**Kick-off: electric toy robot scorpion**

Our toy customers want a battery scorpion for children who play without a remote control. It runs about the floor by itself, gets away from walls without help, moves its legs, plays music, lights its eyes, forehead and tail, and breathes cool mist from its mouth. It is a cheap mass-market toy: cost decides wherever safety doesn't. Plan for 100,000 a year.

Targets:
- At most 250 mm long, 250 wide and 155 high, with everything that moves at its widest; at most 400 g with cells.
- 4.5 V from AA cells (IEC LR6, up to 14.5 x 50.5 mm), and 2.5 hours of play with everything on.
- At least 0.15 m/s on hard indoor floors, with 3 mm free under the toy.
- At least 4 ml of water, filled with a dropper. Water must stay away from the electrics.
- Children lift it by whatever they can grab: 10 N upward on any leg, claw or the tail, at the worst place. A hand on the back presses with 30 N.
- A leg held by a child must neither hurt the child nor harm the drive.
- The tail is packed separately. A parent pushes it on by hand, with no tool, no loose wire and less than 25 N.
- The battery cover opens only with a tool, and its screw stays with it. A 5.6 mm test finger must not reach anything above cell voltage. The toy has to pass EN 71-1 and EN 62115.

We are a plastics moulder with a hand assembly line. A mould may have two side actions at most. On the final line, wires are plugged in, not soldered.

# The design

**Getting away from a wall with one motor**

The toy must run, turn away from walls and move its legs, and cost decides. Two motors with a bumper switch would do it, but they add a second 17 g motor, a second gear train and a sensor. I take one 130 motor and a bump-and-go drive: an upright shaft runs down through a free turntable and turns the wheel axle through a pair of mitre gears.

At 4.5 V I expect 0.7 mN m at 7,000 rpm from the motor. The train is 8:32, 10:30 and 9:30, so 4 x 3 x 3.33 = 40:1. The axle turns at 175 rpm, and the tyres are 22.7 mm across on their rims: 175 x 71 / 60 gives 0.2 m/s. At 65% efficiency the shaft has 0.7 x 40 x 0.65 = 18 mN m, and 70 with the motor stalled at 2.7.

The same torque turns the axle and twists the turntable. The tyres stand 11.4 mm from the swivel, nearly their own radius, so the two forces add up on one tyre and cancel on the other. Even if the pair carried the whole 3.55 N of the toy, one tyre would slip at 1.78 N x 0.7 x 11.4 mm = 14 mN m. That is below 18, so at a wall one tyre slips, the turntable swings round and the toy leaves. No wire enters the turntable.

The drum is 40 mm across, which holds the tyres' corners at 17.4 mm radius, and runs 0.6 mm clear in a ring of the chassis. Its underside is 4 mm above the floor. Two free idlers carry the rear, 60 mm behind.

**Legs that swing instead of walk**

Walking legs would have to lift as well as swing. With the stroke that fits behind the claws, about 29 mm at a tip, two banks need 150 / 58 = 2.6 cycles a second to reach 0.15 m/s. I let the wheels carry the toy and hang the leg tips 10 mm or more above the floor.

A 20:40 pair turns a crank at 88 rpm. Two links pull the banks in opposite phase: a throw of 3.1 mm on a 21 mm lever swings them through about 17 degrees. The leg gear drives the crank through a sprung toothed clutch that I set for 14 mN m. A held leg then pushes with 14 / 3.1 = 4.5 N in the link, and 4.5 x 21 / 98 = 1 N at the tip in mid-stroke. If its grease is gone, I estimate that the clutch slips at 17 to 28 mN m.

Three legs fan out on each side, over 32 degrees. A bank in one piece would need a different mould pull for each leg, so I mould one leg for each side, use it three times and cement its tenon into a carrier. 10 N at the tip puts 10 x 69 = 690 N mm on a tenon of 4 x 7.4 mm, which is 19 MPa. The carrier turns on an 11.2 mm sleeve of the gearbox, over a hollow chassis column of 8.4 mm outside and 5.2 inside: 980 N mm there gives 20 MPa. The front socket is the lowest, so it gets a pad beneath and a T-headed rib. I estimate 30 MPa there, and a tip that rises 6 mm.

**Claws and tail as handles**

The claws stand still. Each hangs on a hollow arm, and the arm on twin ribs and a column of the chassis. Lifting a claw by its tip twists the ribs with 10 N x 76 mm. As a couple between ribs 5.2 mm apart that is about 146 N, and 10 mm from the wall it bends a 14 mm high rib to some 31 MPa. ABS yields near 40, so I tie the ribs inward to the turntable's ring.

The tail is a closed curl that no core could leave, so it is two halves, joined by five cemented pegs. Its 16 x 14 mm plug goes into the rump, with a two-pole connector inside its nose. 10 N at the tail's rearmost point makes 0.55 N m, which the plug's ribbed socket takes and the connector doesn't. Two prongs latch it; I estimate 10 to 17 N to push them home, without the connector's contacts.

**Mist beside electronics**

Heating and boiling away 5 g of water takes 13 kJ, over half of what the cells give in a whole session (4.5 V x 1.4 Ah = 23 kJ), and it scalds. A pump throws drops, not mist. I take a 16 mm piezo mesh disc of 0.7 W, fed by a cotton wick. The tank is 24 x 25 x 9.2 mm inside, just under 5 ml after corners and wick. An unbroken silicone ring seals behind the disc, and a separate cushion in front lets its leads out on the dry side. The tank's lid is welded. Its filler neck passes the chassis floor in an O-ring squeezed 20%, and a rim on the belly serves as the funnel.

The disc runs at about 65 V peak to peak, so the opening in front of it is only a 5 mm hole with a 1.6 mm drain slot below.

**Three cells in a narrow trunk**

Lengthwise the cells need a bay 44.8 mm wide, with room for the idlers beside it, and fenders 60 mm apart. Laid across, they need 55.6, and the fenders would stand 71 apart, on a trunk 57 wide. The bay lies behind the turntable. Its door has two tabs and a screw whose neck turns freely in the door, so the screw stays with it.

I expect 0.55 A, of which the motor takes 0.26 and the disc 0.2. The slide switch carries 3 A. The sound chip stops a stalled motor after half a second, with a resettable fuse behind it.

**Materials, moulds and the line**

At 100,000 a year every plastic piece is moulded. Shells and gearbox are ABS, with walls mostly 1.2 to 1.6 mm; lenses are clear blue polystyrene. Acetal and nylon alternate in the gear train, and only the mitre pair is acetal on acetal. The drive wheels are PP with TPE tyres, the idlers bare PP. The chassis needs two slides, for the idler pins, the head one for its lens and the tank one for its filler neck; the leg windows open to the flanks' lower edge and need none. Motor, disc, speaker, switch, connector, lamps and screws are bought.

The gearbox is built first and laid on its back. Leg banks, turntable, axle and wheels go on in plain view, then the chassis comes down with its columns in the sleeves. The mist unit, flanks and head follow. All seven plugs go into the open board before the back shell closes, with slack for the head's lamp. For service the tail and the cells come out first; three screws in the battery bay then free the back.

**Check against the brief**

- Size: met. 227 mm long, about 223 wide with one leg bank swung fully back, 137 high.
- Mass: I budget 362 g with cells; to be weighed.
- 4.5 V: met, 3 x 1.5 V. Largest cells: met, 3 x 14.5 = 43.5 mm in a bay 44.8 wide, and 50.5 mm in 55.6, which leaves 3.5 for the spring after the contacts. 2.5 hours: 0.55 A x 2.5 h = 1.4 Ah; to be tested with ordinary cells.
- Speed: 0.2 m/s worked out; to be tested. Free height: met, 4 mm, and 3.5 under the turntable's gate mark. Leaving a wall: to be tested on slippery floors.
- Water: met, just under 5 ml, though the last 0.9 ml or so lies below the wick and isn't sprayed. Tightness: to be tested.
- 10 N lifts: to be tested. The claw's ribs and the front leg's socket, both near 30 MPa, are the weak places.
- 30 N on the back: if the front wheels took it all, the 2 mm axle would see 15 x 3.4 / 0.785 = 65 MPa, which is harmless; the shell is to be tested.
- Held leg: missed, because the front leg can pinch a finger against the claw, the shoulder and the flank, and the rear leg against the flank and the idler's fender, as told below. The push at the tip is 1 N in mid-stroke, more near the crank's dead points; to be tested, also dry. That the drive stays unharmed isn't shown: the links and their pins have to be worked out for the force near those points.
- Tail: under 25 N isn't shown yet. The prongs' 17 N leave 8 for the connector's contacts and the plug's close fit; the contacts' force has to be added, and the whole tested. Its 55 degree catches would lock at a friction of 0.7, so pull-off will vary.
- Battery cover: met, by a screw whose 2.3 mm thread is held behind a 1.9 mm hole in the door. Test finger: the hole in front of the disc stops it; at the leg windows, with the legs at both ends of their swing, it is to be tested. EN 71-1: missed as long as a leg can pinch, and to be tested after that. EN 62115: to be tested.
- Two side actions: met. Plugged wiring: met, as long as the leads' other ends are soldered before the final line.
- Cost: not costed.

Five pinch points remain: the front leg passes close behind the claw, by an estimated 1.3 mm with all play taken up, and its socket closes on the arm's shoulder, from about 12 mm to under 3 as drawn. That socket also closes on the flank at the front edge of the leg window, from about 10 mm to 2, and the rear socket on the flank behind the window, from about 9 to 5, where the carrier's plate comes within 3. The rear socket also closes on the idler's fender, from about 8 to 4. All five happen near the crank's dead points, where the clutch no longer holds the push to 1 N. Before release the front leg must stand and point further back on its carrier, so that a child's finger stays free between it and both claw and shoulder even at the forward end of the swing. I take 12 mm for the finger, so the leg needs nearly 11 mm more room at the claw and over 9 more at the shoulder. The middle leg's socket stands only about 9 mm behind the front one. The places of the three sockets, the carrier's plate, ribs and pad, and the flanks' leg windows therefore have to be worked out together, with the same 12 mm free at the flanks and fenders, and the front socket's stress with them. The model doesn't have this change yet: its front leg is still in the old position, with all five pinch points.

design.py (build123d, millimetres) builds the pieces and their assembly, and ends with product, the parts list, where each made piece names the folder of its shop programs. Its other words: bodies: what moves as one, the first standing still; joins: how the copies of a body hold; joints: a tree, each at 0 in the pose drawn; flexible: thin and springy; loops: pins that close a linkage; couples: gears, screws, belts and cables; rolls: how it runs on the floor; cables: drawn only; order: each copy with the way it comes from, and how far; show: about six seconds of the product at work; along: threaded on before the wire is fixed; yearly: how many are made in a year; spec: the ratings, loads, sizes and flows of such a product; drives: what moves each axis. Part 1 of 4:

FILE: design.py
"""A bump-and-go floor toy with swinging legs, lights, music and mouth mist. The nose points to -y, its left is +x."""

import math
from functools import cache

from build123d import *


# ---- Moulding and fastening
WALL, THIN, RIB = 1.6, 1.4, 1.2
DRAFT, PIN_DRAFT = 1, 0.6  # degrees: on walls, and on ribs, bosses and bores
CORNER_R, ROOT_R = 0.7, 0.4  # in the hidden corners between walls, and at the roots of ribs and bosses
SHUT_DRAFT = 3  # degrees, where the mould's halves shut on each other
VESTIGE, GATE_ROOM = 0.5, 0.7  # how far a gate's vestige may stand proud, and what is kept free over it
PIN_GATE_D, GATE_WELL_D, GATE_SINK = 1, 2.4, 0.6  # a gear's gate is sunk where its face runs close to another piece
PLAY = 0.2  # between moulded pieces
SCREW_D, SHORT_SCREW, MID_SCREW, LONG_SCREW = 2.3, 6, 8, 10  # tapping screws
PILOT_D, CLEAR_D, BOSS_D = 1.84, 2.5, 4.6
WELL_D, COLUMN_D = 5.2, 7.4  # the well of a screw's head, and the column round it
SHAFT_D, PRESS_D, SNUG_D, RUN_D = 2, 1.96, 1.97, 2.15  # steel shafts, and the moulded holes that grip their knurls (2% strain), hold them or let them turn
WHEEL_BORE = 1.92  # the softer PP of the wheels grips tighter
DRIVE_BORE = 1.92  # so does the drive gear, whose PA6 swells with damp
SMALL_PILOT_D = 1.55  # for the washer-head screws
LAMP_D, LAMP_FLANGE, LAMP_RIM, LAMP_LEG, LAMP_LEG_X, LAMP_SOCKET = 3, 3.8, 1, 4, 1.27, 3.1  # 3 mm (T-1) lamp

# ---- Trunk: heights of the seams, and where the shells end
BELLY, FLOOR, DECK, RIM = 10, 11.5, 26.5, 49
FACE_Y, NECK_Y, RUMP_Y = -38, -17, 63
BROW = [(-72, 30.6), (-66, 31), (-60, 34.5), (-47.5, 39.5), (FACE_Y, 41), (-24, 43), (NECK_Y - 0.3, RIM)]  # y, z of the head's lower edge
FLANK = [(28.6, FACE_Y), (28.6, NECK_Y), (28, 5), (25, 28), (20.4, RUMP_Y)]  # half plan at the rim
FLANK_TUCK = 1  # how much narrower a side is at the deck
LEG_WINDOW = (-13, 24, 35.4)  # from y, to y, top
# Back: y, half width at the rim, top, and how far a seam sinks there
BACK_ROWS = [(NECK_Y, 28.6, 68.4, 0), (5, 28, 68, 0), (22, 25.8, 66.8, 0), (23.5, 25.6, 66.8, 0.7), (25, 25.4, 67, -0.3), (28, 25, 66.8, -0.3), (29.5, 24.8, 66.2, 0.7),
             (31, 24.6, 66, 0), (56.5, 21.3, 65.4, 0), (58, 21.1, 65.4, 0.7), (59.5, 20.9, 65.8, 0), (RUMP_Y, 20.4, 65.8, 0)]
BACK_ARCH = [(1, 0), (0.87, 0.5), (0.57, 0.87), (0.22, 1)]  # its section, as shares of half width and height
PAULDRON = [(19, NECK_Y + 0.2), (35.2, NECK_Y + 0.2), (35.2, 12), (19, 14.2)]  # plan of a shoulder plate
PAULDRON_TOP = [(20, -13.5, 65.4), (34, -14.6, 61), (34, 7, 61), (20, 9, 65.4)]
# Wedges on the back: both ends of the ridge, and the corners of the foot, which lies inside the shell
FINS = [(((16, 2.5, 69.6), (16, 11, 68.6)), [(21, -3), (21, 16.6), (7, 16.6), (7, -11)], 59), (((17, 35, 67.2), (15.6, 49, 66)), [(23.4, 32), (20.4, 55.6), (1, 55.6), (1, 32)], 52)]
SPINE_PLATES = [[(7.5, -16), (7.5, -11), (4.5, -8)], [(3.5, -6), (6, -3), (6, 16), (3.5, 20)], [(3, 33), (5.5, 37), (5, 48), (2.5, 53)]]
# Head: height, then half the plan from the nose to the neck
HEAD_ROWS = [(29, [(0, -69.4), (9, -66.6), (18, -60), (27.2, -47.6), (29.8, -34), (29.2, -15)]),
             (37, [(0, -66), (8.5, -63.6), (17, -58), (26.5, -46.6), (29.1, -34), (28.8, -15)]),
             (44, [(0, -59.5), (7.5, -57.8), (15.5, -53), (25, -43.6), (28.3, -32), (28.4, -15)]),
             (52, [(0, -51), (7, -49.6), (14, -46), (22, -39.2), (26.2, -29), (27, -15)]),
             (60, [(0, -39.5), (6, -38.8), (12, -36.2), (18.2, -31.2), (22, -24), (23.3, -15)]),
             (66, [(0, -26), (4, -25.6), (7.5, -24.6), (11, -22.6), (13.5, -19.5), (15, -15)])]
BROW_TOP, BROW_PROUD = [(-80, 41.6), (-52, 42.6), (-44, 44), (-34, 45.4), (-24, 50), (-10, 59)], 1  # the band over the eyes
# Plates on the head: half their corners, height and bevel
CREST = [([(14.5, -13, 66.6), (14, -21.5, 65.2), (7.5, -31.5, 63.4)], 2.4, 45), ([(8, -26, 65.2), (7.6, -39, 59.6)], 2.4, 50),
         ([(6.5, -35.5, 61.4), (10, -44, 55.6), (5.4, -52.4, 49.8)], 2.8, 48), ([(2, -40, 61.6), (4.4, -45, 58.2), (2.4, -50.5, 54.6)], 0.7, 45),
         ([(10, -47.4, 53), (11, -52, 48.2), (3.4, -58.6, 44)], 1.3, 35), ([(4, -52.6, 50.5), (2.6, -58.8, 44.7)], 0.7, 35)]
CHEEK_PLATES = [([(9, -31, 63.2), (14, -29, 62.6), (20, -31.5, 58.6), (22.4, -38, 52.8), (17, -44.4, 51.8), (11, -43.6, 55.4), (8.4, -37.5, 60)], 1.5, 32),
                ([(15.6, -18.2, 65.2), (24.2, -18.2, 58.4), (23.6, -27, 57.2), (15.4, -26.4, 63.4)], 1.6, 38)]
TEMPLE_SEAM = [(24, -25.2, 61), (24.4, -25.4, 56), (25.9, -25.7, 53), (26.9, -26.1, 50), (27.2, -26.3, 49.2)]  # along its bottom
CREST_SLOT = ((0, -43.8, 59.9), (0, -47.2, 57.6))
EYE_FACET = [(14, -61.5), (26.6, -44)]
FACE_ROWS = [(9, [(7, -62.8), (13, -59.8), (24, -47), (27.2, FACE_Y)]), (17.5, [(8, -64), (14, -61), (25.4, -47), (27.8, FACE_Y)]),
             (18.7, [(8, -65), (15, -62), (26.5, -47.5), (28.3, FACE_Y)]), (25, [(8, -65.3), (15.3, -62.3), (27, -47.5), (28.5, FACE_Y)]),
             (27.5, [(8, -64.5), *EYE_FACET, (28.3, FACE_Y)]), (43, [(8, -64.5), *EYE_FACET, (28.3, FACE_Y)])]
EYE = [(15, 34), (16.8, 30.8), (19.4, 29), (22.2, 29.8), (24.2, 33.4), (25.4, 40)]  # x, z of the eye's lower edge
EYE_LAMP = (17.8, -48.6, 33)  # where its flange seats
GILLS = (29.5, 33, 36.5)
CHEEK_FRAME = [(FACE_Y, 29, 23.4), (-39.6, 28.7, 23.6), (-41, 27.3, 23.8)]  # stands behind the gills: y, x of its crest, z of its foot
EYE_GEMS = [[(3.8, 33.8), (6.4, 31), (8.4, 30.3), (8.8, 35.2)], [(8.7, 30.2), (12, 30.7), (12.2, 36.2), (9.1, 35.3)], [(12.3, 30.8), (15.3, 34.4), (15.3, 37.2), (12.5, 36.3)]]  # in the eye's facet
MOUTH_Z, NOZZLE_Y, NOZZLE_D, NOZZLE_BORE = 22, -71.5, 16, 10.6
JAW_Y, JAW_SEAM_Z = -65.6, 23  # back of the bar that carries the fangs, and the line along its front
NOZZLE_STEP, NOZZLE_STEP_Y = 0.5, -68.8  # from the nozzle's collar to its lip
FANG = [(22.4, 27.8), (25, 27.8), (28.4, 17), (24.6, 4.5), (22.2, 4.5), (17.6, 16.5)]  # x, z
FANG_HOLLOW = [(23.6, 25), (26.2, 17), (23.4, 8), (20, 16.6)]
SPOT_Z, SPOT_D, SPOT_LONG, SPOT_DOME = 35.4, 5, 4.2, 1.3  # forehead lens
SPOT_FLANGE, SPOT_RIM, SPOT_SEAT = 6.2, 1, -63.6

# ---- Legs: along the leg from the knee, and height
KNEE_Z, KNEE_R, KNEE_HALF = 46.7, 9, 6
KNEE_ROWS = [(-4.5, 0.72), (-2.4, 0.92), (-1.6, 0.84), (-0.8, 0.97), (1.2, 1), (2, 0.9), (2.8, 1), (4.8, 0.97), (5.6, 0.84), (6.4, 0.92), (8.5, 0.7)]  # share of the full size
BLADE_TOP = [(8, 55), (17, 49.6), (24, 42.6), (30.5, 33.6), (36, 23.4), (39.8, 13)]
BLADE_TIP = [(38, 10.2), (34.4, 10.8)]
BLADE_UNDER = [(28.5, 18.4), (19, 26.8), (11.5, 32), (8, 35)]
BLADE_HALF = 2.2
BLADE_HOLLOW = [(12.6, 49.6), (22.6, 40.8), (29, 32), (34.4, 20.6), (33, 17.6), (21, 28.2), (12.6, 34.4)]  # cored from behind
LEG_ROOT, LEG_FOOT, TENON = -33.6, 29.4, (-33, -25.6, 6, 2)  # the tenon's ends, length and half thickness
THIGH = [(-3, 55), (-9.5, 51.5), (-19, 42.8), (-28, 36), (LEG_ROOT, 34.4), (LEG_ROOT, LEG_FOOT), (-24, LEG_FOOT), (-13, 35.4), (-9.5, 38.6), (-3, 38.4)]
# Cored from behind, and less deeply toward the root: outline, and how far in
THIGH_HOLLOWS = [([(-5, 52), (-9, 49.4), (-20, 38.6), (-20, 35.4), (-14.4, 37.8), (-10.4, 41), (-5, 41)], 1.4), ([(-18, 39.6), (-27, 34.2), (-31.8, 33), (-31.8, 31.4), (-24.6, 31.6), (-18, 36.8)], -0.8)]
THIGH_PLATES = [([(-3.4, 58), (-10, 54.6), (-10.6, 40), (-8.4, 38), (-3.2, 37.8)], 4.6), ([(-9, 52), (-14, 49.8), (-16.6, 35), (-14, 33.4), (-9, 37.6)], 4),
                ([(7.4, 56.6), (10.6, 54.4), (11.4, 35), (9.6, 32.6), (7.4, 35.6)], 3)]  # outline, half thickness
LEGS = [((68, -20), -19.5, 0), ((70.2, 9.8), 1.5, 2.6), ((69, 26), 12.5, 3.8)]  # knee, heading, lift

# ---- Pincers: the claw has its own frame, round the boss, with its tips toward -y
CLAW_AT, CLAW_TURN = (72.6, -63.3), -44
CLAW_SOLE, CLAW_SEAM, PALM_EDGE, PALM_TOP, COLLAR_TOP = 11.4, 12.8, 23, 27.6, 29.2
PALM = [(-16, 25.4), (-6, 23.6), (6, 17), (12, 7), (12.6, -5), (6, -12.6), (-6, -12.6), (-15, -6), (-20, 8), (-21, 20)]
HEEL, HEEL_TOP = [(-15, 22.6), (-6.4, 21), (3.4, 15.4), (2, 9), (-14, 8)], 31.2
# Fingers: y, then x and top of the one edge, and of the other
OUTER_FINGER = [(16, 1, 24.6, 11.4, 24), (8, 3, 24.6, 17, 22.4), (-2, 6, 24.4, 22, 20.2), (-15, 8.5, 22.8, 26, 18.6), (-27, 10, 20.2, 26.2, 17), (-38, 11.5, 17.6, 22.6, 15.8), (-46.2, 14.2, 15.2, 17.2, 14.8)]
INNER_FINGER = [(-3, -14, 24.6, -3, 25.6), (-14, -17.5, 25, -2, 27.4), (-24, -18, 22.5, -2, 26), (-33, -15.5, 19.4, -1.5, 21.6), (-41, -10.5, 17.4, -2, 18.4), (-46, -6.6, 16, -2.8, 16.4)]
CLAW_TEETH = [(9.4, -22, 19), (10, -30, 17.6), (-1.6, -27, 20), (-1.8, -37, 17.4)]  # x, y, top
CLAW_SHELVES, SHELF_TOP = [[(-3, -21), (-0.2, -23), (0.2, -37), (-3.4, -42.6)], [(10.4, -19), (7.8, -22), (8.2, -31), (13, -38)]], 15.6  # the teeth stand on these
FINGER_PLATE, FINGER_PLATE_H = [(-4, -9), (-4, -30), (-6, -31.4), (-6.4, -15), (-9.6, -13.4), (-9.6, -10.4)], 0.5  # on the inner finger
FINGER_SEAM_Y = 12.4  # where the outer finger leaves the palm
CLAW_SCREWS, CLAW_COLUMNS = [(-8, 13), (16.6, -14)], (20, 15)
DOME_D, DOME_H, DOME_SINK, COLLAR_D, STEM_D = 19, 4, 0.8, 22, 3
ARM_UNDER, ARM_TOP = 16, 28
ARM = [(40, -41), (50, -41), (54, -39), (60, -40), (64.8, -41.8), (71.3, -34), (75, -33.4), (73, -26.5), (56, -26.5), (50, -25), (40, -25)]
SHOULDER = [(29, -41.5), (42, -42.5), (47, -39), (47, -24), (43, -20.5), (29, -20.5)]
TOWER = [(31.5, -37), (35, -40), (41, -40), (44, -36), (44, -26), (41, -22.5), (31.5, -22.5)]
SHOULDER_TOP, TOWER_TOP = 30, 43
ELBOW, ELBOW_SEAT = (63.3, -33.5), 20
ARM_ROOT, ROOT_SEAT, KEY_TOP, KEY_HALF = (37.6, -31), 28, 24, 3.4  # twin ribs key and carry each arm and each claw

# ---- Tail. At each seam: y, z on the inner face and on the outer face; half width; half widths of those two faces; where the flank starts and ends, as shares of the depth
TAIL = [((RUMP_Y + 0.2, 65), (RUMP_Y + 0.2, 28.5), 19.8, 11, 13, 0.36, 0.8), ((85, 67.6), (94, 37), 18.8, 10, 13, 0.38, 0.82), ((95, 75.5), (109.4, 55.4), 18.2, 9.6, 13, 0.4, 0.82),
        ((102, 85.4), (116.8, 74.8), 17.8, 9.4, 13, 0.42, 0.82), ((106, 100), (118, 97), 17.4, 9.4, 12.6, 0.45, 0.82), ((105, 113), (116, 117.8), 16, 9, 10, 0.42, 0.78),
        ((99, 120.4), (105.6, 131), 14.4, 8, 6, 0.36, 0.7), ((90, 122.6), (91.5, 134), 13, 7, 4.6, 0.3, 0.66), ((80, 121), (78, 132), 12, 6, 4, 0.3, 0.66)]
POD = [((77.5, 115), (75, 132), 14.6, 5, 4, 0.3, 0.62), ((71.5, 105.4), (68, 134.6), 17.6, 7, 5.6, 0.36, 0.64), ((60, 105), (61, 136.3), 17.4, 7, 5.4, 0.3, 0.58),
       ((46.6, 109), (46, 121.4), 11.2, 6.6, 6.6, 0.32, 0.68)]
TAIL_ROOF, TAIL_SEAM, TAIL_ARMOUR, TAIL_NOTCH = 3, 0.7, 0.6, 1.5  # draft of the inner and outer faces; depth of a seam; how far each outer plate laps; the notch between two of them
# Almond ridges on the pod: their ends, their crest and their width
POD_RIDGES, POD_RIDGE_FOOT = [(((16.4, 73, 121.4), (14.4, 53.6, 117)), (19.6, 64, 119.6), 9), (((7.6, 59.6, 132.4), (9.8, 48.6, 120.2)), (10, 53.4, 126.8), 6.4)], 2.8
TAIL_PEGS, TAIL_PEG_D = [(74, 58), (101, 64), (110.6, 86), (111.8, 105), (68, 127)], 2.4
TAIL_DATUM, TAIL_PEG_FIT, TAIL_PEG_SLOT = TAIL_PEGS[2], 0.08, 0.3  # one peg has a round hole; the others have slots that point at it, so much longer each way
TAIL_LAMP, TAIL_LENS_D, TAIL_LENS_FLANGE = (65.6, 107.2), 8, 9.6  # y, and z of its seat
STING = [(5.6, 110.8), (9, 113.4), (9, 117), (5.6, 119.6)]  # half the opening in the pod's tip
STING_Y, STING_BACK = 48, 1.4
PLUG_HALF, PLUG_HIGH, PLUG_NOSE, PLUG_Y = 8, 14, 51.4, 54  # its nose shrouds the connector, whose wall stands at PLUG_Y
PLUG_FIT, PLUG_SIDE_PLAY, PLUG_LEAD = 0.03, 0.1, 0.8  # with a lead-in on plug, prongs and mouth it finds its way from 1.5 aside
TAIL_PADS = [(35, 62.76), (58.5, 62.85)]  # z of the lower edge, and y: the latch draws these two against the rump, so that the tail doesn't rock
# Two prongs of the plug hook round the socket's wall. They bend 0.75 (1.1% strain), go in at 10 to 17 N and let go at 15 to 30 N
PRONG_HALF, PRONG_T, PRONG_SLOT, BARB, CATCH_ANGLE, PRONG_PLAY = 2.4, 2, 1, 0.9, 55, 0.15
SOCKET_WALL, SOCKET_HALF = (49.6, 51), PLUG_HALF - PRONG_T - PRONG_PLAY
SOCKET_RIB = ((4.8, SOCKET_WALL[1] - 0.6), (6.3, RUMP_Y - 1))  # such ribs carry the plug, from its nose to its corners at the rump
SOCKET_HIGH = PLUG_HIGH / 2 + PLUG_FIT  # above and below the rim
COUPLER_NECK, COUPLER_FLANGE = (3, 3.9), (4, 4.9)  # half width and half height of the tail connector

# ---- Chassis
TRAY_HALF, NOSE = 27.6, [(6.4, -61), (11.8, -58.4), (22.3, -46.2), (25.2, FACE_Y)]
# To take the cells lengthwise behind the turntable
BAY_HALF, BAY_FRONT, BAY_REAR, BAY_ROOF = 22.4, 1.6, 57.2, 25  # for three AA cells (IEC LR6, up to 14.5 x 50.5)
CELL_D, CELL_L, CELL_PITCH, CELL_Z = 14.3, 50.3, 14.8, 17.4
PLATE_T, PLATE_W, PLATE_LOW, PLATE_OFF, PLATE_CORNER = 0.3, 10, 13.6, 0.15, 0.3
TAG_X, TAG_W, TAG_TOP, TAG_HOLE, TAG_HOLE_Z = 3.2, 3.2, 29.2, 1, 27.6
PLATE_PLAY, HOOK_LOW = 0.1, 17.6
DIMPLE_D, DIMPLE_H = 2.2, 0.7  # reaches the lowest button (1 high) past the hooks, and centres a spring
EAR_W, EAR_REACH, EAR_BEND = 1.8, 2.4, 0.3  # bent over the bay's roof
CELL_SPRING_D, CELL_SPRING_WIRE = 4.8, 0.5
CELL_SPRING_L = BAY_REAR - BAY_FRONT - 2 * (PLATE_OFF + PLATE_T) - DIMPLE_H - CELL_L
DOOR_T, DOOR_TAB_X, DOOR_SCREW, DOOR_BOSS_D = 1.5, 16, (0, 60.8), 6.6
TAB_WINDOW = (DOOR_TAB_X - 3.2, DOOR_TAB_X + 3.2)  # its sides, in the bay's front wall
DOOR_SCREW_L, DOOR_NECK_D, DOOR_NECK_L, DOOR_HOLE = 9, 1.6, 3, 1.9  # the thread cuts through the door once; after that the neck turns in it, and the screw stays captive
IDLER_D, IDLER_W, IDLER_X, IDLER_Y, FENDER_X = 24, 3.2, 26.2, 39, 30
IDLER_PIN_L = 7.5
WELL_WALL, WELL_TOP = 1.55, 24  # the ring round the turntable: it ties the arms' outriggers together, and parts the wet nose from the works
CRADLES = (21, 41)
BACK_SCREWS, HEAD_SCREWS = [(15.5, 48.5), (-15.5, 48.5), (7.4, 16)], [(17.5, -39), (-17.5, -39)]
SWITCH_AT = (23.3, -6.5)
SPEAKER_AT, SPEAKER_Z = (0, 33.8), 27.5
BOARD_Z, BOARD_T, BOARD_SCREWS = 36, 1.2, [(17, 24), (-18, 32.4)]
BOARD = [(3, 20.5), (20.6, 20.5), (20.6, 36), (19.4, 44.4), (11, 44.4), (11, 48), (-11, 48), (-11, 44.4), (-18.6, 44.4), (-18.6, 36.6), (-21.2, 35.6), (-21.2, 27.4), (3, 27.4)]
# On the board: x, y, ways, pitch (2 JST PH, 1.5 JST ZH, 1.25 Molex PicoBlade, 1 JST SH). Only the two single lamps share a plug, and they have one pin-out
SOCKETS = dict(battery=(7.6, 24.6, 2, 2), motor=(-11.4, 32, 2, 1.25), speaker=(-15, 39.6, 2, 1), mist=(15.7, 38.9, 3, 1.25), eyes=(16, 30, 3, 1.5), tail=(-5.2, 39, 2, 1.5), brow=(16.4, 34.8, 2, 1.5))

# ---- Mist unit
DISC_D, DISC_T, DISC_Y = 16, 0.6, -58.8
SEAL_D, SEAL_BORE, SEAL_T, SEAL_SQUEEZE, SEAT_D = 18, 12, 1.9, 0.3, 18.4
LEAD_GAP, CUSHION_EAR = 3.2, 1.1  # the cushion before the disc is open at the top, for the leads; an ear at each end keys it
ORIFICE_D, DRAIN_W = 5, 1.6  # the mist passes, a child's 5.6 test finger doesn't
TANK_HALF, TANK_LOW, TANK_HIGH, TANK_FRONT, TANK_REAR = 13.2, 12.6, 40, -55.2, -44.8
WELD_RIDGE, WELD_RIDGE_FOOT, WELD_RIDGE_TIP = 0.35, 0.7, 0.2  # energy director on the lid
LID_Y = TANK_REAR + WELD_RIDGE
FILLER, FILLER_D, FILLER_BORE = (0, -49.2), 8, 5.6  # air leaves beside a dropper's tip
NECK_CORD, NECK_GLAND_D, NECK_LEDGE = 1.5, 10.4, 0.9  # the O-ring round the neck is squeezed 20%
TROUGH, TROUGH_DEEP = [(-12, -43.6), (-12, -51), (-8, -55), (12.6, -55), (18.4, -48.6), (18.4, -43.6)], 2.2  # a rim on the belly: the funnel for filling, in which the water shows when the tank is full
TETHER, TETHER_W, TETHER_T, TETHER_EYE_D, TETHER_STUD_D = (14.2, -47.6), 4.4, 1.4, 7.2, 3.6
MOUTH_SCREW_X = 15.8
VENT_Z, VENT_HOLE, VENT_D, VENT_T = 34.4, 1.2, 5.5, 0.2  # lets air in as the water leaves
WICK_D, WICK_L, WICK_SPRING_D, WICK_SPRING_WIRE = 7, 9, 5, 0.3

# ---- Drive: 8:32, 10:30 and 9:30 to the upright shaft, mitre gears to the axle, and 20:40 to the leg crank
MODULE, BACKLASH, SHIFT = 0.5, 0.1, 0.3
MOTOR_TEETH, CROWN_TEETH, SECOND_TEETH, DRIVE_TEETH, LEG_TEETH = 8, (32, 10), (30, 9), (30, 20), 40  # pairs are wheel and pinion
MITRE_MODULE, MITRE_TEETH, END_PLAY = 0.8, 12, 0.15  # coarser, to bear the stalled motor
MITRE_R = MITRE_MODULE * MITRE_TEETH / 2
SWIVEL, CROWN_AT = (0, -21), (-10, -14)
CRANK_AT = (0, SWIVEL[1] + MODULE * (DRIVE_TEETH[1] + LEG_TEETH) / 2)
BOX_UNDER, BOX_FLOOR, BOX_SPLIT, LID_TOP, HUMP_TOP = 34.8, 36.2, 48.8, 53.4, 58
LAYERS, FACE_WIDTH = (36.8, 39.6, 42.4, 45), 2.3  # underside of each layer of gears
CROWN_GATE, SECOND_GATE, DRIVE_GATE, LEG_GATE, TURNTABLE_GATE = (3, 0), (4.4, 0), (3.7, 0), (6, 0), (2.45, 0)  # from each piece's axis
GATE_RIB, POST_CHAMFER = 1.4, 0.6  # the second gear's post is chamfered under the drive gear's teeth
GEARBOX = [(-22, 26.8), (2, 26.8), (2, 7), (7.4, 5.2), (12.8, -1.4), (12.8, -11), (10.4, -26), (4.4, -31.6), (-3, -34.2), (-13.4, -34.2), (-19.4, -28.6), (-22, -16)]
LID_SCREWS = [(4.4, 8.2), (12.4, -21), (-8, -35)]
MOTOR_D, MOTOR_FLATS, MOTOR_L, MOTOR_Y, MOTOR_SHAFT_L, MOTOR_TAG_X = 20.1, 15.1, 25, 0, 9, 6.6  # size 130 can
SADDLES = (7, 16.5)
SHAFT_TOP, PIN_FOOT, ROD_CHAMFER, PINION_L = 51.8, 36.8, 0.2, 4.4
TURNTABLE_D, TURNTABLE_GAP, TURNTABLE_UNDER, TURNTABLE_TOP, JOURNAL_D, THRUST_Z = 40, 0.6, 4, 24.5, 7, 24.9
WHEEL_D, WHEEL_RIM_D, WHEEL_X, WHEEL_W = 22, 18, 9, 4.2
TYRE_W, TYRE_STRETCH, RIM_BEAD = 3.6, 0.4, 0.5  # the stretch and the bead are radial; on its rim the tyre is 22.7 across
AXLE_Z, TURNTABLE_SCREW_Y = WHEEL_D / 2, 12.5
MITRE_TOE, MITRE_HUB, MITRE_HEEL = 3, 7, 0.99  # from the point where the two axes cross; the teeth end at this share of the back cone
MITRE_NOSE, MITRE_NOSE_D = 2.7, 4.3  # the hub's inner end, which takes the gate
# Each carrier turns on a sleeve of the gearbox, which is screwed down over a column of the chassis. The legs swing 6 degrees forward, clear of the claws, and 11.4 back.
PIVOT, LEVER, THROW = (18, 11), 21, 3.1
PIVOT_COLUMN_D, PIVOT_D, HUB_D, PIVOT_PAD_D, PIVOT_FOOT_D = 8.4, 11.2, 14.2, 12.8, 13.2  # the hub runs between the pad and the foot, which keep the legs from drooping
CARRIER = [(-2.6, 0), (-2.6, -LEVER), (3, -LEVER), (6, -14), (14.4, -21.2), (19.6, -18), (18.6, -9), (18.6, -2), (18.6, 10.6), (14.4, 10), (-1, 5)]  # round its pivot
CARRIER_RIB, SOCKET_START = 2.2, -37
FRONT_HEEL, FRONT_HEEL_T, FRONT_TEE = [(12.6, -18.8), (15, -20), (18, -16.4), (16, -11), (12, -11)], 2.4, 3.4  # a pad under the front leg's socket, and half the head of its rib
CARRIER_Z, HUB_TOP, CRANK_Z, CRANK_PIN_D, LEVER_PIN_D, LINK_T = 27, BOX_UNDER - 0.15, 33.1, 4, 4, 1.5
CRANK_PIN = (CRANK_AT[0], CRANK_AT[1] + THROW)
LINK_Z, LINK_L = 29.7, math.dist(CRANK_PIN, (PIVOT[0], PIVOT[1] - LEVER))
# Clutch: teeth with 30 degree ramps lift the dog along four keys. Teeth and keys are greased; it slips at 14 mN m, and dry at 17 to 28.
CLUTCH_TEETH, CLUTCH_BAND, CLUTCH_H, CLUTCH_RAMP, CLUTCH_LAND = 8, (3.3, 4.7), 0.8, 30, 1  # the land is half a tooth's crest, in degrees
DOG_D, DOG_TOP, SLEEVE_D, SPLINE_R, SPLINE_W, COLLAR_Z = 9.8, 41.9, 4.4, 3, 1.3, 47.4
CLUTCH_SPRING_D, CLUTCH_SPRING_WIRE = 7.2, 0.5
FOOT_WEB, LOOM_SADDLE = 7, (-9.4, 17.2, 20.8, 43)  # height of the feet's webs; y, the two sides and the floor of the leads' saddle

# ---- Leads, of 28 and 30 AWG, and the points that they pass
POWER_LEAD, SIGNAL_LEAD, PLUG_RISE, LOOM_PITCH = 0.9, 0.7, 5.8, 1
PLUS_ROUTE = [(11.8, -0.4, 27.3), (14.4, -2.2, 24.8), (19.6, -3.8, 22)]
SWITCH_ROUTE = [(10.6, 21.8, 46.4), (14.6, 14, 43.4), (18.6, -2, 43.6), (19, -10, 43.7), (21.6, -16.4, 40), (23.6, -16.4, 30), (24, -13, 24.4), (24.2, -9, 22.4)]
MINUS_ROUTE = [(5.4, 27.6, 46.6), (-1, 35, 47.6), (-8.8, 44, 45.6), (-9.4, 50, 39), (-9.8, 52.4, 31.6), (-11, 55, 28.4)]
SPEAKER_ROUTE = [(-17.2, 41, 44.8), (-19.2, 43.4, 43.4), (-19.6, 41.4, 36.2), (-17.2, 37.6, 32.4)]
LOOM = [(16.4, 24.6, 47.4), (17.4, 14, 46.4), (18, -10, 45), (17, -26, 44.6), (10.6, -37, 44)]
BROW_ROUTE = [(6, -43.6, 42), (-8, -44.4, 42), (-16, -45, 41)]
SPOT_LOOP = [(7, -35, 50), (2, -28, 56.4), (-7, -28, 56.4), (-10.6, -35.6, 54.7), (-6.4, -45, 46)]  # slack under the dome, so that the head lifts clear of the tank
TAIL_ROUTE = [(66, 49), (88, 52), (103, 57.6), (109.6, 70), (114, 80), (114.6, 90), (108.6, 101.6), (109, 113), (103.4, 123), (91, 128), (79, 126), (69.6, 121.6), (65.6, 116)]  # y, z

# ---- Loudspeaker and slide switch, as sold
SPEAKER_D = 28  # outside diameter
SPEAKER_H = 5  # depth over all
SPEAKER_RIM = 2  # width of the gasket on the rim
SPEAKER_RIM_H = 0.6  # gasket thickness
SPEAKER_TRAY = 2.6  # basket depth, rim to floor
SPEAKER_FLOOR = 22  # diameter of the basket's floor
SPEAKER_CUP = 13.5  # magnet cup diameter
SPEAKER_VENT = 2.2  # vents in the floor
SLIDE_SWITCH_L = 10.2  # body length along the travel
SLIDE_SWITCH_W = 5.1  # body width
SLIDE_SWITCH_H = 6.4  # body height, along the lever
SLIDE_SWITCH_TURN = 0  # 0: lever up from the board, 90: lever level with the board
SLIDE_SWITCH_MID = 3.2  # height of the body's middle above the board
SLIDE_SWITCH_LEVER = 4  # how far the lever stands out
SLIDE_SWITCH_LEVER_X = 2  # lever size along the travel
SLIDE_SWITCH_LEVER_Y = 1.5  # lever size across
SLIDE_SWITCH_TRAVEL = 2  # travel from one position to the next
SLIDE_SWITCH_WAYS = 2  # positions
SLIDE_SWITCH_PINS = [[-2.54, 0], [0, 0], [2.54, 0]]  # pins' places on the board, x and y
SLIDE_SWITCH_PEGS = []  # x of the frame's solder legs, if it has them
SLIDE_SWITCH_PIN = 0.6  # pin width


# ---- Shapes that many pieces share

def slope(degrees):
    return math.tan(math.radians(degrees))


def between(a, b, share):
    return tuple(p + (q - p) * share for p, q in zip(a, b))


def along(rows, at):
    """The row at that value of the first column."""
    a, b = next(((a, b) for a, b in zip(rows, rows[1:]) if (a[0] - at) * (b[0] - at) <= 0))
    return between(a, b, (at - a[0]) / (b[0] - a[0]))


def polar(radius, degrees, centre=(0, 0)):
    return centre[0] + radius * math.cos(math.radians(degrees)), centre[1] + radius * math.sin(math.radians(degrees))


def flipped(points):
    return [(-p[0], *p[1:]) for p in points]


def both(half):
    """A whole outline from its +x half."""
    return list(half) + flipped([p for p in half[::-1] if p[0]])


def pair(x, y):
    return [(x, y), (-x, y)]


def oblong(x0, x1, y0, y1):
    return [(x0, y0), (x1, y0), (x1, y1), (x0, y1)]


def level(outline, z):
    return [(x, y, z) for x, y in outline]


def grown(outline, by):
    """A polygon with each side moved outward."""
    points = [Vector(*p) for p in outline]
    sense = math.copysign(1, sum(a.cross(b).Z for a, b in zip(points, points[1:] + points[:1])))
    normals = [(b - a).normalized().cross(Vector(0, 0, sense)) for a, b in zip(points, points[1:] + points[:1])]
    moved = [p + (m + n) * (by / (1 + m.dot(n))) for p, m, n in zip(points, normals[-1:] + normals, normals)]
    return [(p.X, p.Y) for p in moved]


def faceted(*rings):
    """A ruled loft through polygons, with flat facets wherever four corners lie in a plane."""
    rings = [[Vector(p) for p in ring] for ring in rings]
    faces = [Face(Wire.make_polygon(ring)) for ring in (rings[0], rings[-1])]
    for low, high in zip(rings, rings[1:]):
        for a, b, c, d in zip(low, low[1:] + low[:1], high[1:] + high[:1], high):
            flat = abs((c - a).cross(d - b).normalized().dot(b - a)) < 1e-8
            faces.append(Face(Wire.make_polygon([a, b, c, d])) if flat else Face.make_surface_from_curves(Edge.make_line(a, b), Edge.make_line(d, c)))
    return Solid(Shell(faces)).fix()


def prism(outline, z0, z1, draft=DRAFT):
    """A drafted extrusion: the outline lies at z0, and narrows toward z1."""
    return faceted(level(outline, z0), level(grown(outline, -abs(z1 - z0) * slope(draft)), z1))


def rib(x0, x1, y0, y1, z0, z1):
    return prism(oblong(x0, x1, y0, y1), z0, z1, PIN_DRAFT)


def block(x0, x1, y0, y1, z0, z1):
    return prism(oblong(x0, x1, y0, y1), z0, z1, 0)


def turned(profile, at=(0, 0)):
    """A profile of (radius, z) revolved about an upright axis."""
    return Pos(*at) * Solid.revolve(Face(Wire.make_polygon([(r, 0, z) for r, z in profile])), 360, Axis.Z)


def post(d, z0, z1, at=(0, 0), draft=PIN_DRAFT):
    """A drafted boss or core pin: d across at z0, and narrower toward z1."""
    return turned([(0, z0), (d / 2, z0), (d / 2 - abs(z1 - z0) * slope(draft), z1), (0, z1)], at)


def bore(d, z0, z1, at=(0, 0), lead=0.3, draft=0.0):
    """A hole or seat, with a lead-in at its mouth z0."""
    way = math.copysign(1, z1 - z0)
    mouth = [(d / 2 + lead, z0), (d / 2, z0 + way * lead)] if lead else [(d / 2, z0)]
    return turned([(0, z0), *mouth, (d / 2 - abs(z1 - z0) * slope(draft), z1), (0, z1)], at)


def peg(d, z0, z1, at=(0, 0), lead=0.3, draft=0.0):
    """A pin, chamfered at its tip z1."""
    tip = d / 2 - abs(z1 - z0) * slope(draft)
    return turned([(0, z0), (d / 2, z0), (tip, z1 - math.copysign(lead, z1 - z0)), (tip - lead, z1), (0, z1)], at)


def pad(corners, out, high, bevel=35, sink=1.0):
    """A bevelled plate standing on the surface through these corners. With a negative height it is the tool for a recess."""
    points = [Vector(p) for p in corners]
    middle = sum(points, Vector()) / len(points)
    normal = sum(((a - middle).cross(b - middle) for a, b in zip(points, points[1:] + points[:1])), Vector())
    plane = Plane(middle, z_dir=normal * math.copysign(1, normal.dot(Vector(out)) * high))
    outline = [tuple(plane.to_local_coords(p))[:2] for p in points]
    return plane * faceted(level(grown(outline, sink / slope(bevel)), -sink), level(grown(outline, -abs(high) / slope(bevel)), abs(high)))


def groove(a, b, out, wide=1.2, deep=0.45):
    """The tool for a panel line from a to b."""
    a, b = Vector(a), Vector(b)
    side = (b - a).cross(Vector(out)).normalized()
    up, run = side.cross(b - a).normalized(), (b - a).normalized() * (wide / 2)
    return faceted(*[[p + side * wide + up * deep + end, p - up * deep - end, p - side * wide + up * deep + end] for p, end in ((a, -run), (b, run))])


def with_mirror(*shapes):
    return [*shapes, *(shape.mirror(Plane.YZ) for shape in shapes)]


def across(profile, half=60):
    """A side profile of (y, z), run across the whole width."""
    return faceted(*[[(x, y, z) for y, z in profile] for x in (-half, half)])


def forward(outline, y0, y1, draft=DRAFT):
    """A front outline of (x, z), extruded from y0 and narrowing toward y1."""
    return Plane.XZ * prism(outline, -y0, -y1, draft)


def pointing(shape, x, z):
    """A shape drawn along z, laid along +y at that x and height."""
    return Pos(x, 0, z) * Rot(-90, 0, 0) * shape


def mirrored(make):
    with BuildPart() as other:
        add(make())
        mirror(about=Plane.YZ, mode=Mode.REPLACE)
    return other.part


def sideways(shape):
    """A shape drawn with x for y and y for z, laid along +x."""
    return Plane.YZ * shape


def column(at, foot, seat, d=COLUMN_D):
    """A hollow column for a screw that goes in from below, and the hole in it."""
    well = turned([(0, foot - 1), (WELL_D / 2, foot - 1), (WELL_D / 2 - (seat - foot) * slope(PIN_DRAFT), seat - THIN), (CLEAR_D / 2, seat - THIN), (CLEAR_D / 2, seat + 0.5), (0, seat + 0.5)], at)
    return post(d, foot, seat, at), well


def boss(at, mouth, root, d=BOSS_D):
    """A screw boss, d across at its mouth."""
    return post(d, mouth, root, at, -PIN_DRAFT)


def pilot(at, mouth, end):
    return bore(PILOT_D, mouth, end, at, draft=PIN_DRAFT)


def band(a, b, d):
    """The outline of a web d wide from a to b."""
    side = (Vector(*b) - Vector(*a)).normalized().cross(Vector(0, 0, d / 2))
    return [(p[0] + way * side.X, p[1] + way * side.Y) for p, way in ((a, 1), (b, 1), (b, -1), (a, -1))]


def corners(part, hollow=True, longer=0.0):
    """The edges at which two faces meet at 60 degrees or more: in a hollow corner, or else in a proud one."""
    normals, found = {}, ShapeList()
    for face in part.faces():
        for edge in face.edges():
            normal = face.normal_at(edge @ 0.5)
            first = normals.setdefault(edge, normal)
            if first.get_angle(normal) > 60 and (first.cross(normal).dot(edge % 0.5) > 0) == hollow and edge.length > longer:
                found.append(edge)
    return found


def rounded(room, mouth, axis=Axis.Z, radius=CORNER_R):
    """A room with its corners rounded, all but the rim of its mouth, which lies at that place along the axis."""
    edges = corners(room, hollow=False)
    return room.fillet(radius, edges - edges.filter_by_position(axis, mouth - 0.01, mouth + 0.01))


def roots(piece, hollow=True):
    """The corners that the last feature made."""
    made = set(piece.edges(Select.LAST))
    return corners(piece.part, hollow).filter_by(lambda edge: edge in made)


# ---- Back shell

def back_arch(y, inset=0.0):
    """Half the back's section at y, from the rim to the spine."""
    _, half, top, sunk = along(BACK_ROWS, y)
    inset = inset or sunk
    return [((half - inset) * u, y, RIM + (top - inset - RIM) * v) for u, v in BACK_ARCH]


def on_back(y, way):
    """A point of the back: way runs from 0 at the rim to 3 at the spine."""
    arch, k = back_arch(y), min(int(way), 2)
    return between(arch[k], arch[k + 1], way - k)


def back_body(ys, inset=0.0):
    rings = [both(back_arch(y, inset)) for y in ys]
    for k, way in ((0, 1), (-1, -1)):
        rings[k] = [(x, y + way * (z - RIM) * slope(DRAFT), z) for x, y, z in rings[k]]
    return faceted(*rings)


def fin(ridge, foot, z, inset=0.0):
    (x0, y0, z0), (x1, y1, z1) = ridge
    top = [(x0 + 0.5, y0 + inset, z0), (x1 + 0.5, y1 - inset, z1), (x1 - 1.3, y1 - inset, z1), (x0 - 1.3, y0 + inset, z0)]
    return faceted(level(grown(foot, -1.5 * inset), z), [(x - inset / 4, y, high - 2 * inset) for x, y, high in top])


def back_rooms():
    top = [(x + dx, y + dy, z - WALL) for (x, y, z), (dx, dy) in zip(PAULDRON_TOP, ((WALL, WALL), (-WALL, WALL), (-WALL, -WALL), (WALL, -WALL)))]
    foot = [(x + dx, y + dy) for (x, y), (dx, dy) in zip(PAULDRON, ((WALL, WALL + 0.3), (-WALL, WALL + 0.3), (-WALL, -WALL), (WALL, -WALL)))]
    return [rounded(back_body((NECK_Y + WALL, 5, 22, 31, RUMP_Y - WALL), WALL + 0.2), RIM), *with_mirror(rounded(faceted(level(foot, RIM), top), RIM), rounded(fin(*FINS[1], WALL), FINS[1][2], radius=ROOT_R))]


def plug_notch(way):
    """Half the tail's socket in the rump, with its lead-in: way is 1 above the rim, -1 below it. Its outer edges lean, for the mould's shut-off."""
    def mouth(y, flare, draft, end_draft=0):
        half, high = PLUG_HALF + PLUG_SIDE_PLAY + flare, SOCKET_HIGH + flare
        return [(x, y + (high - z) * slope(end_draft), RIM + way * z) for x, z in both([(half + (high + 1) * slope(draft), -1), (half, high)])]
    lip = RUMP_Y - 0.3
    return faceted(mouth(RUMP_Y - 3, 0, PIN_DRAFT), mouth(lip - PLUG_LEAD, 0, PIN_DRAFT), mouth(lip, PLUG_LEAD, SHUT_DRAFT), mouth(RUMP_Y + 0.2, PLUG_LEAD, SHUT_DRAFT, SHUT_DRAFT))


def coupler_notch(way):
    x, z = (v + 0.1 for v in COUPLER_NECK)
    return block(-x, x, SOCKET_WALL[0] - 1, SOCKET_WALL[1] + 1, RIM - way, RIM + way * z)


def back_notches():
    return [prism(oblong(-23.4, 23.4, NECK_Y - 1, NECK_Y + 4), RIM - 1, LID_TOP + 1, 4), plug_notch(1)]


@cache
def make_back_shell():
    with BuildPart() as room:
        add(back_rooms())
        add([boss(at, RIM, 68) for at in BACK_SCREWS], mode=Mode.SUBTRACT)
        fillet(roots(room, hollow=False).filter_by_position(Axis.Y, NECK_Y, 30).filter_by_position(Axis.Z, RIM + 1, 68), CORNER_R)
        add(with_mirror(prism(band(*SOCKET_RIB, RIB), RIM + SOCKET_HIGH, 68, -PIN_DRAFT)), mode=Mode.SUBTRACT)
        fillet(roots(room, hollow=False).filter_by_position(Axis.Z, RIM + SOCKET_HIGH + 1, 68), ROOT_R)
        add(prism(oblong(-SOCKET_HALF, SOCKET_HALF, *SOCKET_WALL), RIM, 68, -PIN_DRAFT), mode=Mode.SUBTRACT)  # holds the tail's connector and its latch
        gusset = oblong(COUPLER_FLANGE[0] + PLAY, SOCKET_HALF - 0.1, SOCKET_WALL[0] - 3, SOCKET_WALL[0] + 0.5)  # braces the wall just above the prong's barb
        add(with_mirror(prism(gusset, RIM + PRONG_HALF + PLAY, 68, -PIN_DRAFT)), mode=Mode.SUBTRACT)
        tabs = [(along(BACK_ROWS, y)[1] - WALL, y) for y in (17, 39)]
        add(with_mirror(*[prism(oblong(x - 3, x + 1, y - RIB / 2, y + RIB / 2), RIM, 66, -PIN_DRAFT) for x, y in tabs]), mode=Mode.SUBTRACT)
    with BuildPart() as shell:
        add(back_body([row[0] for row in BACK_ROWS]))
        add(with_mirror(faceted(level(PAULDRON, RIM), PAULDRON_TOP)))
        add(with_mirror(*[fin(*sizes) for sizes in FINS]))
        for half in SPINE_PLATES:
            add(pad(both([(x, y, on_back(y, 3)[2]) for x, y in half]), (0, 0, 1), 1.3, 55, 0.6))
        add(with_mirror(pad([on_back(y, way) for y, way in ((17.4, 1.1), (21, 1.1), (21, 1.9), (17.4, 1.9))], (1, 0, 1), 0.5, 35, 0.3)))  # side plates
        lines = [groove(on_back(-13, 2.3), on_back(-7, 2.6), (0.3, 0, 1)), groove(on_back(17.5, 2.15), on_back(20.5, 2.7), (0.3, 0, 1))]
        for y in (-9, -5, -1, 3):  # louvres on the shoulder plates
            a, b = (between(*PAULDRON_TOP[:2], share) for share in (0.42, 0.75))
            lines.append(groove((a[0], y, a[2]), (b[0], y, b[2]), (0, 0, 1), 1.4))
        for x in (28.4, 31.8):  # vents in their fronts
            lines.append(faceted(level(oblong(x - 0.7, x + 0.7, NECK_Y - 1, NECK_Y + 1.2), RIM + 3), level(oblong(x - 1, x + 1, NECK_Y - 1.2, NECK_Y + 3.6), 65)))
        add(with_mirror(*lines), mode=Mode.SUBTRACT)
        add(room.part, mode=Mode.SUBTRACT)
        add(back_notches() + [coupler_notch(1)], mode=Mode.SUBTRACT)
        add([pilot(at, RIM, RIM + LONG_SCREW - 0.6 + 4 * (at[1] < 20)) for at in BACK_SCREWS], mode=Mode.SUBTRACT)
        add(with_mirror(*[prism(oblong(x - 3, x - 0.3, y - RIB / 2, y + RIB / 2), RIM, RIM - 2, 4) for x, y in tabs]))  # enter the flanks
    return shell.part


# ---- Head armour

@cache
def head_dome(inset=0.0, drop=0.0):
    wires = []
    for z, half in HEAD_ROWS:
        plan = [(x, half[-1][1] + inset if k in (5, 6) else y, z - drop) for k, (x, y) in enumerate(grown(both(half), -inset))]
        points = [Vector(p) for p in plan[6:] + plan[:6]]
        wires.append(Wire([Edge.make_spline(points, parameters=list(range(len(points)))), Edge.make_line(points[-1], points[0])]))
    return Solid.make_loft(wires)


def head_room():
    return head_dome(1.5, 1.1)


def under_brow(gap=0.0):
    """All that lies below and behind the head armour."""
    edge = [(y, z - gap) for y, z in BROW]
    return across([(-150, 0), (-150, edge[0][1]), *edge, (BROW[-1][0] + 60 * slope(PIN_DRAFT), RIM + 60), (150, RIM + 60), (150, 0)], 100)


def spot_hole():
    return pointing(post(SPOT_D + 0.1, SPOT_SEAT + 0.5, -100, draft=0), 0, SPOT_Z)


def spot_pocket():
    """Room for the lens's flange."""
    r = SPOT_FLANGE / 2 + 0.2
    return prism([(-r, SPOT_SEAT), (r, SPOT_SEAT), (r, SPOT_SEAT + 3), (-r, SPOT_SEAT + 3)], SPOT_Z + r - 0.1, SPOT_Z - 4, -PIN_DRAFT)


@cache
def make_head_armour():
    with BuildPart() as inside:
        add([boss(at, BOX_FLOOR, 62) for at in HEAD_SCREWS])
        add(boss((0, FILLER[1]), TANK_HIGH, 56, 3))  # holds the tank down
        add(prism(oblong(-4.2, 4.2, -69, SPOT_SEAT), SPOT_Z - 3.6, 44, -PIN_DRAFT))  # seat of the forehead lens
        add(head_dome(0.7, 0.5), mode=Mode.INTERSECT)
    with BuildPart() as head:
        add(head_dome(-BROW_PROUD))
        add(across([(BROW_TOP[0][0], 0), *BROW_TOP, (BROW_TOP[-1][0], 0)]), mode=Mode.INTERSECT)
        add(head_dome())
        for half, high, bevel in CREST:
            add(pad(both(half), (0, -1, 1), high, bevel, 1.4))
        for corners, high, bevel in CHEEK_PLATES:
            add(with_mirror(pad(corners, (1, -1, 1), high, bevel, 0.6)))
        add(with_mirror(faceted(*[level([(x, y), (x + 2, y + 2.4), (x + 2, y - 2.4)], z) for x, y, z in TEMPLE_SEAM])), mode=Mode.SUBTRACT)
        add(groove(*CREST_SLOT, (0, -1, 1.5)), mode=Mode.SUBTRACT)
        add([head_room(), under_brow()], mode=Mode.SUBTRACT)
        add(inside.part)
        add([pilot(at, BOX_FLOOR, BOX_FLOOR + 13) for at in HEAD_SCREWS] + [spot_hole(), spot_pocket()], mode=Mode.SUBTRACT)
    return head.part


@cache
def make_forehead_lens():
    """Along z, from the seat of its flange."""
    tip = SPOT_D / 2 - SPOT_LONG * slope(DRAFT)
    with BuildPart() as lens:
        with BuildSketch(Plane.XZ):
            with BuildLine():
                Polyline((tip, SPOT_LONG), (SPOT_D / 2, 0), (SPOT_FLANGE / 2, 0), (SPOT_FLANGE / 2, -SPOT_RIM), (LAMP_SOCKET / 2, -SPOT_RIM), (LAMP_SOCKET / 2, 2.4), (0.6, 3.4), (0, 3.4), (0, SPOT_LONG + SPOT_DOME))
                RadiusArc((0, SPOT_LONG + SPOT_DOME), (tip, SPOT_LONG), (tip * tip + SPOT_DOME * SPOT_DOME) / (2 * SPOT_DOME))
            make_face()
        revolve(axis=Axis.Z)
    return lens.part


# ---- Face, eyes and mouth

def face_body(inset=0.0):
    rings = []
    for z, half in FACE_ROWS:
        if inset:
            half = grown(both(half), -inset)[:3] + [(half[-1][0] - inset + 0.2, FACE_Y + 1)]
        rings.append(level(both(half), z + bool(inset) * {FACE_ROWS[0][0]: -1, FACE_ROWS[-1][0]: 1}.get(z, 0)))
    return faceted(*rings)


def eye_plane(inward=0.0):
    """The left eye's facet, or a plane that far behind it; its z looks out of the face."""
    a, b = (Vector(*p) for p in EYE_FACET)
    return Plane(a, x_dir=b - a, z_dir=(b - a).cross(Vector(0, 0, 1))).offset(-inward)


def on_eye(x, z, inward):
    """The point at x and z that lies that far behind the eye's facet."""
    a, b = EYE_FACET
    return x, between(a, b, (x - a[0]) / (b[0] - a[0]))[1] - inward / eye_plane().z_dir.Y, z

def eye_shape(*rows):
    """The eye's outline through rows of (depth behind the facet, how much it is grown)."""
    return faceted(*[[on_eye(x, z, inward) for x, z in grown([*EYE, (EYE[-1][0], 44), (EYE[0][0], 44)], grow)] for inward, grow in rows])


def nozzle_seats():
    """What the mouth's nozzle and bosses and the forehead lens sink into."""
    return [pointing(post(NOZZLE_D + 2 * PLAY, -70, DISC_Y - SEAL_T + SEAL_SQUEEZE - THIN), 0, MOUTH_Z),
            *[pointing(post(BOSS_D + 0.6, -66, TANK_FRONT - THIN), x, MOUTH_Z) for x in (MOUTH_SCREW_X, -MOUTH_SCREW_X)],
            forward(oblong(-4.6, 4.6, SPOT_Z - 3.9, 45), -70, SPOT_SEAT + 2)]


@cache
def make_face_shell():
    seat = DISC_Y - SEAL_T + SEAL_SQUEEZE
    with BuildPart() as room:
        add(face_body(WALL))
        add(pointing(post(SEAT_D + 2.3, -66, TANK_FRONT - 0.4), 0, MOUTH_Z), mode=Mode.SUBTRACT)
        add([pointing(post(COLUMN_D + 0.4, -66, TANK_FRONT), x, MOUTH_Z) for x in (MOUTH_SCREW_X, -MOUTH_SCREW_X)], mode=Mode.SUBTRACT)
        add(with_mirror(pointing(post(7.4, TANK_REAR, TANK_FRONT), MOUTH_SCREW_X, MOUTH_Z)))  # for the tank's ears
    with BuildPart() as face:
        add(face_body())
        for z in GILLS:
            add(with_mirror(faceted([(26, -43.6, z), (26.9, -43.6, z), (26.9, -43.6, z + 0.6), (26, -43.6, z + 0.6)], [(27.4, FACE_Y, z - 0.4), (28.9, FACE_Y, z - 0.4), (28.9, FACE_Y, z + 1.4), (27.4, FACE_Y, z + 1.4)])))
        add(with_mirror(faceted(*[[(x, y, z) for x, z in oblong(26.4, crest, foot, FACE_ROWS[-1][0])] for y, crest, foot in CHEEK_FRAME])))
        add(under_brow(0.1), mode=Mode.INTERSECT)
        add(across([(-70, 0), (-70, BELLY), (-30, BELLY - 0.7), (-30, 0)]), mode=Mode.SUBTRACT)
        add(room.part, mode=Mode.SUBTRACT)
        add(with_mirror(eye_shape((-1, 0.08), (WALL + 0.5, 0))), mode=Mode.SUBTRACT)
        add(nozzle_seats(), mode=Mode.SUBTRACT)
        add(pointing(bore(SEAT_D, TANK_FRONT - 0.4, seat, draft=PIN_DRAFT), 0, MOUTH_Z), mode=Mode.SUBTRACT)  # the mist disc and its seals
        notch = LEAD_GAP / 2 + CUSHION_EAR + PLAY
        add(forward(oblong(-notch, notch, MOUTH_Z + 8, MOUTH_Z + 12), TANK_FRONT, seat, PIN_DRAFT), mode=Mode.SUBTRACT)  # keys the cushion, and lets the disc's leads out
        with BuildSketch(Plane.XZ.offset(50)):
            with Locations((0, MOUTH_Z)):
                Circle(ORIFICE_D / 2)
                Rectangle(DRAIN_W, NOZZLE_BORE / 2, align=(Align.CENTER, Align.MAX))  # drops run out through the nozzle
            with Locations(*pair(MOUTH_SCREW_X, MOUTH_Z)):
                Circle(CLEAR_D / 2)
        extrude(amount=20, mode=Mode.SUBTRACT)
    return face.part


def eye_flange_limit():
    return block(0, 23.4, -70, -40, 28.2, 50)


@cache
def make_eye_lens_left():
    x, y, z = EYE_LAMP
    with BuildPart() as lens:
        add(eye_shape((0.3, -0.1), (WALL + 0.1, -0.06)))
        add(eye_shape((WALL, 0.86), (WALL + RIB, 0.9)) & eye_flange_limit())  # flange
        add(pointing(post(5.2, y, y - 9, draft=-PIN_DRAFT), x, z) & eye_plane() * block(-10, 30, 10, 50, -WALL - 0.5, -12))
        add([pad(map(eye_plane(0.3).from_local_coords, gem), (1, -1, 0), 0.5, 26, 0.2) for gem in EYE_GEMS])  # cut like a gem
        add(under_brow(0.2), mode=Mode.INTERSECT)
        add(pointing(turned([(0, y), (LAMP_SOCKET / 2, y), (LAMP_SOCKET / 2, y - 3.4), (0.6, y - 4.4), (0, y - 4.4)]), x, z), mode=Mode.SUBTRACT)
    return lens.part


def make_eye_lens_right():
    return mirrored(make_eye_lens_left)


def nozzle_bore():
    rear = DISC_Y - SEAL_T + SEAL_SQUEEZE - THIN
    return pointing(turned([(0, NOZZLE_Y - 1), (NOZZLE_BORE / 2 + 1.2, NOZZLE_Y - 1), (NOZZLE_BORE / 2 + 1.1, NOZZLE_Y), (NOZZLE_BORE / 2, NOZZLE_Y + 1.4), (NOZZLE_BORE / 2 - 0.2, rear), (0, rear)]), 0, MOUTH_Z)


@cache
def make_mouth():
    r, rear = NOZZLE_D / 2, DISC_Y - SEAL_T + SEAL_SQUEEZE - THIN
    with BuildPart() as mouth:
        add(pointing(turned([(0, NOZZLE_Y), (r - 1, NOZZLE_Y), (r - NOZZLE_STEP - 0.1, NOZZLE_Y + 0.5), (r - NOZZLE_STEP, NOZZLE_STEP_Y), (r - 0.1, NOZZLE_STEP_Y + 0.2), (r, JAW_Y), (r - 0.1, rear), (0, rear)]), 0, MOUTH_Z))
        add(forward(both([(6, 16.4), (14, 18.8), (22, 18.2), (22, 24), (14, 25.4), (6, 27)]), JAW_Y, JAW_Y - 1.8, 20))
        add(with_mirror(groove((r + 1.6, JAW_Y - 1.8, JAW_SEAM_Z), (17, JAW_Y - 1.8, JAW_SEAM_Z), (0, -1, 0), 0.9)), mode=Mode.SUBTRACT)
        add(with_mirror(forward(FANG, JAW_Y, JAW_Y - 3, 16), forward(FANG, JAW_Y, JAW_Y + 1.3, 16)))
        add(with_mirror(forward([(14.4, 19), (21.6, 18.4), (21.6, 23.9), (14.4, 25.1)], JAW_Y, JAW_Y + 1.2, 16)))  # ties each fang to its boss
        add(with_mirror(pad([(x, JAW_Y - 3, z) for x, z in FANG_HOLLOW], (0, -1, 0), -1.2, 62, 0.3)), mode=Mode.SUBTRACT)
        add(with_mirror(pointing(post(BOSS_D + 0.2, JAW_Y, TANK_FRONT - THIN), MOUTH_SCREW_X, MOUTH_Z)))
        add(with_mirror(pointing(pilot((0, 0), TANK_FRONT - THIN, JAW_Y), MOUTH_SCREW_X, MOUTH_Z)) + [nozzle_bore()], mode=Mode.SUBTRACT)
    return mouth.part


# ---- Flanks

def flank_body(inset=0.0, front=FACE_Y + 0.1):
    top = [(x - inset, y) for x, y in FLANK]
    top[0], top[-1] = (top[0][0], front), (top[-1][0] + inset * 0.13, RUMP_Y - inset)
    low = [(x - FLANK_TUCK, y) for x, y in top]
    low[0], low[-1] = (low[0][0], front + 0.3), (low[-1][0], low[-1][1] - 0.5)
    return faceted(level(both(low), DECK), level(both(top), RIM))


def flank_room():
    return flank_body(WALL, FACE_Y - 10)


def leg_windows():
    return with_mirror(prism(oblong(20, 40, *LEG_WINDOW[:2]), DECK - 1, LEG_WINDOW[2], 8))


@cache
def make_flanks():
    with BuildPart() as flanks:
        add(flank_body())
        ledge = [(27.5, PAULDRON[0][1]), *PAULDRON[1:3], (26.4, 13.2)]
        add(with_mirror(prism(ledge, RIM, RIM - THIN, 25)))  # closes the shoulder plates from below
        for y, half in ((27, 25.1), (59, 20.9)):  # panel lines
            add(with_mirror(faceted(*[level([(half - tuck - deep, y), (half + 1, y + 1.2), (half + 1, y - 1.2)], z) for z, tuck, deep in ((DECK - 1, FLANK_TUCK, 0.5), (RIM + 1, 0, 0.4))])), mode=Mode.SUBTRACT)
        add(flank_room(), mode=Mode.SUBTRACT)
        add(under_brow(0.1) + block(-60, 60, NECK_Y, 80, 0, 60), mode=Mode.INTERSECT)
        add(prism(both([(18.4, BAY_REAR + 1), (18, RUMP_Y - 1)]), DECK, DECK + THIN, 0))  # closes the rump from below
        foot = (RIM - DECK) * slope(PIN_DRAFT)
        add(rib(-SOCKET_HALF - foot, SOCKET_HALF + foot, SOCKET_WALL[0] - foot, SOCKET_WALL[1] + foot, DECK, RIM))
        add(with_mirror(prism(band(*SOCKET_RIB, THIN), DECK, RIM - SOCKET_HIGH, PIN_DRAFT)))
        add([*leg_windows(), plug_notch(-1), coupler_notch(-1)], mode=Mode.SUBTRACT)
    return flanks.part


# ---- Legs: x runs along the leg, y is up, and the side with the relief looks to +z

def blade_outline(z, inset):
    points = [Vector(p) for p in level(grown(BLADE_TOP + BLADE_TIP + BLADE_UNDER, -inset), z)]
    top, tip, under = points[:6], points[6], points[7:]
    return Wire([Edge.make_spline(top), Edge.make_line(top[-1], tip), Edge.make_line(tip, under[0]), Edge.make_spline(under), Edge.make_line(under[-1], top[0])])
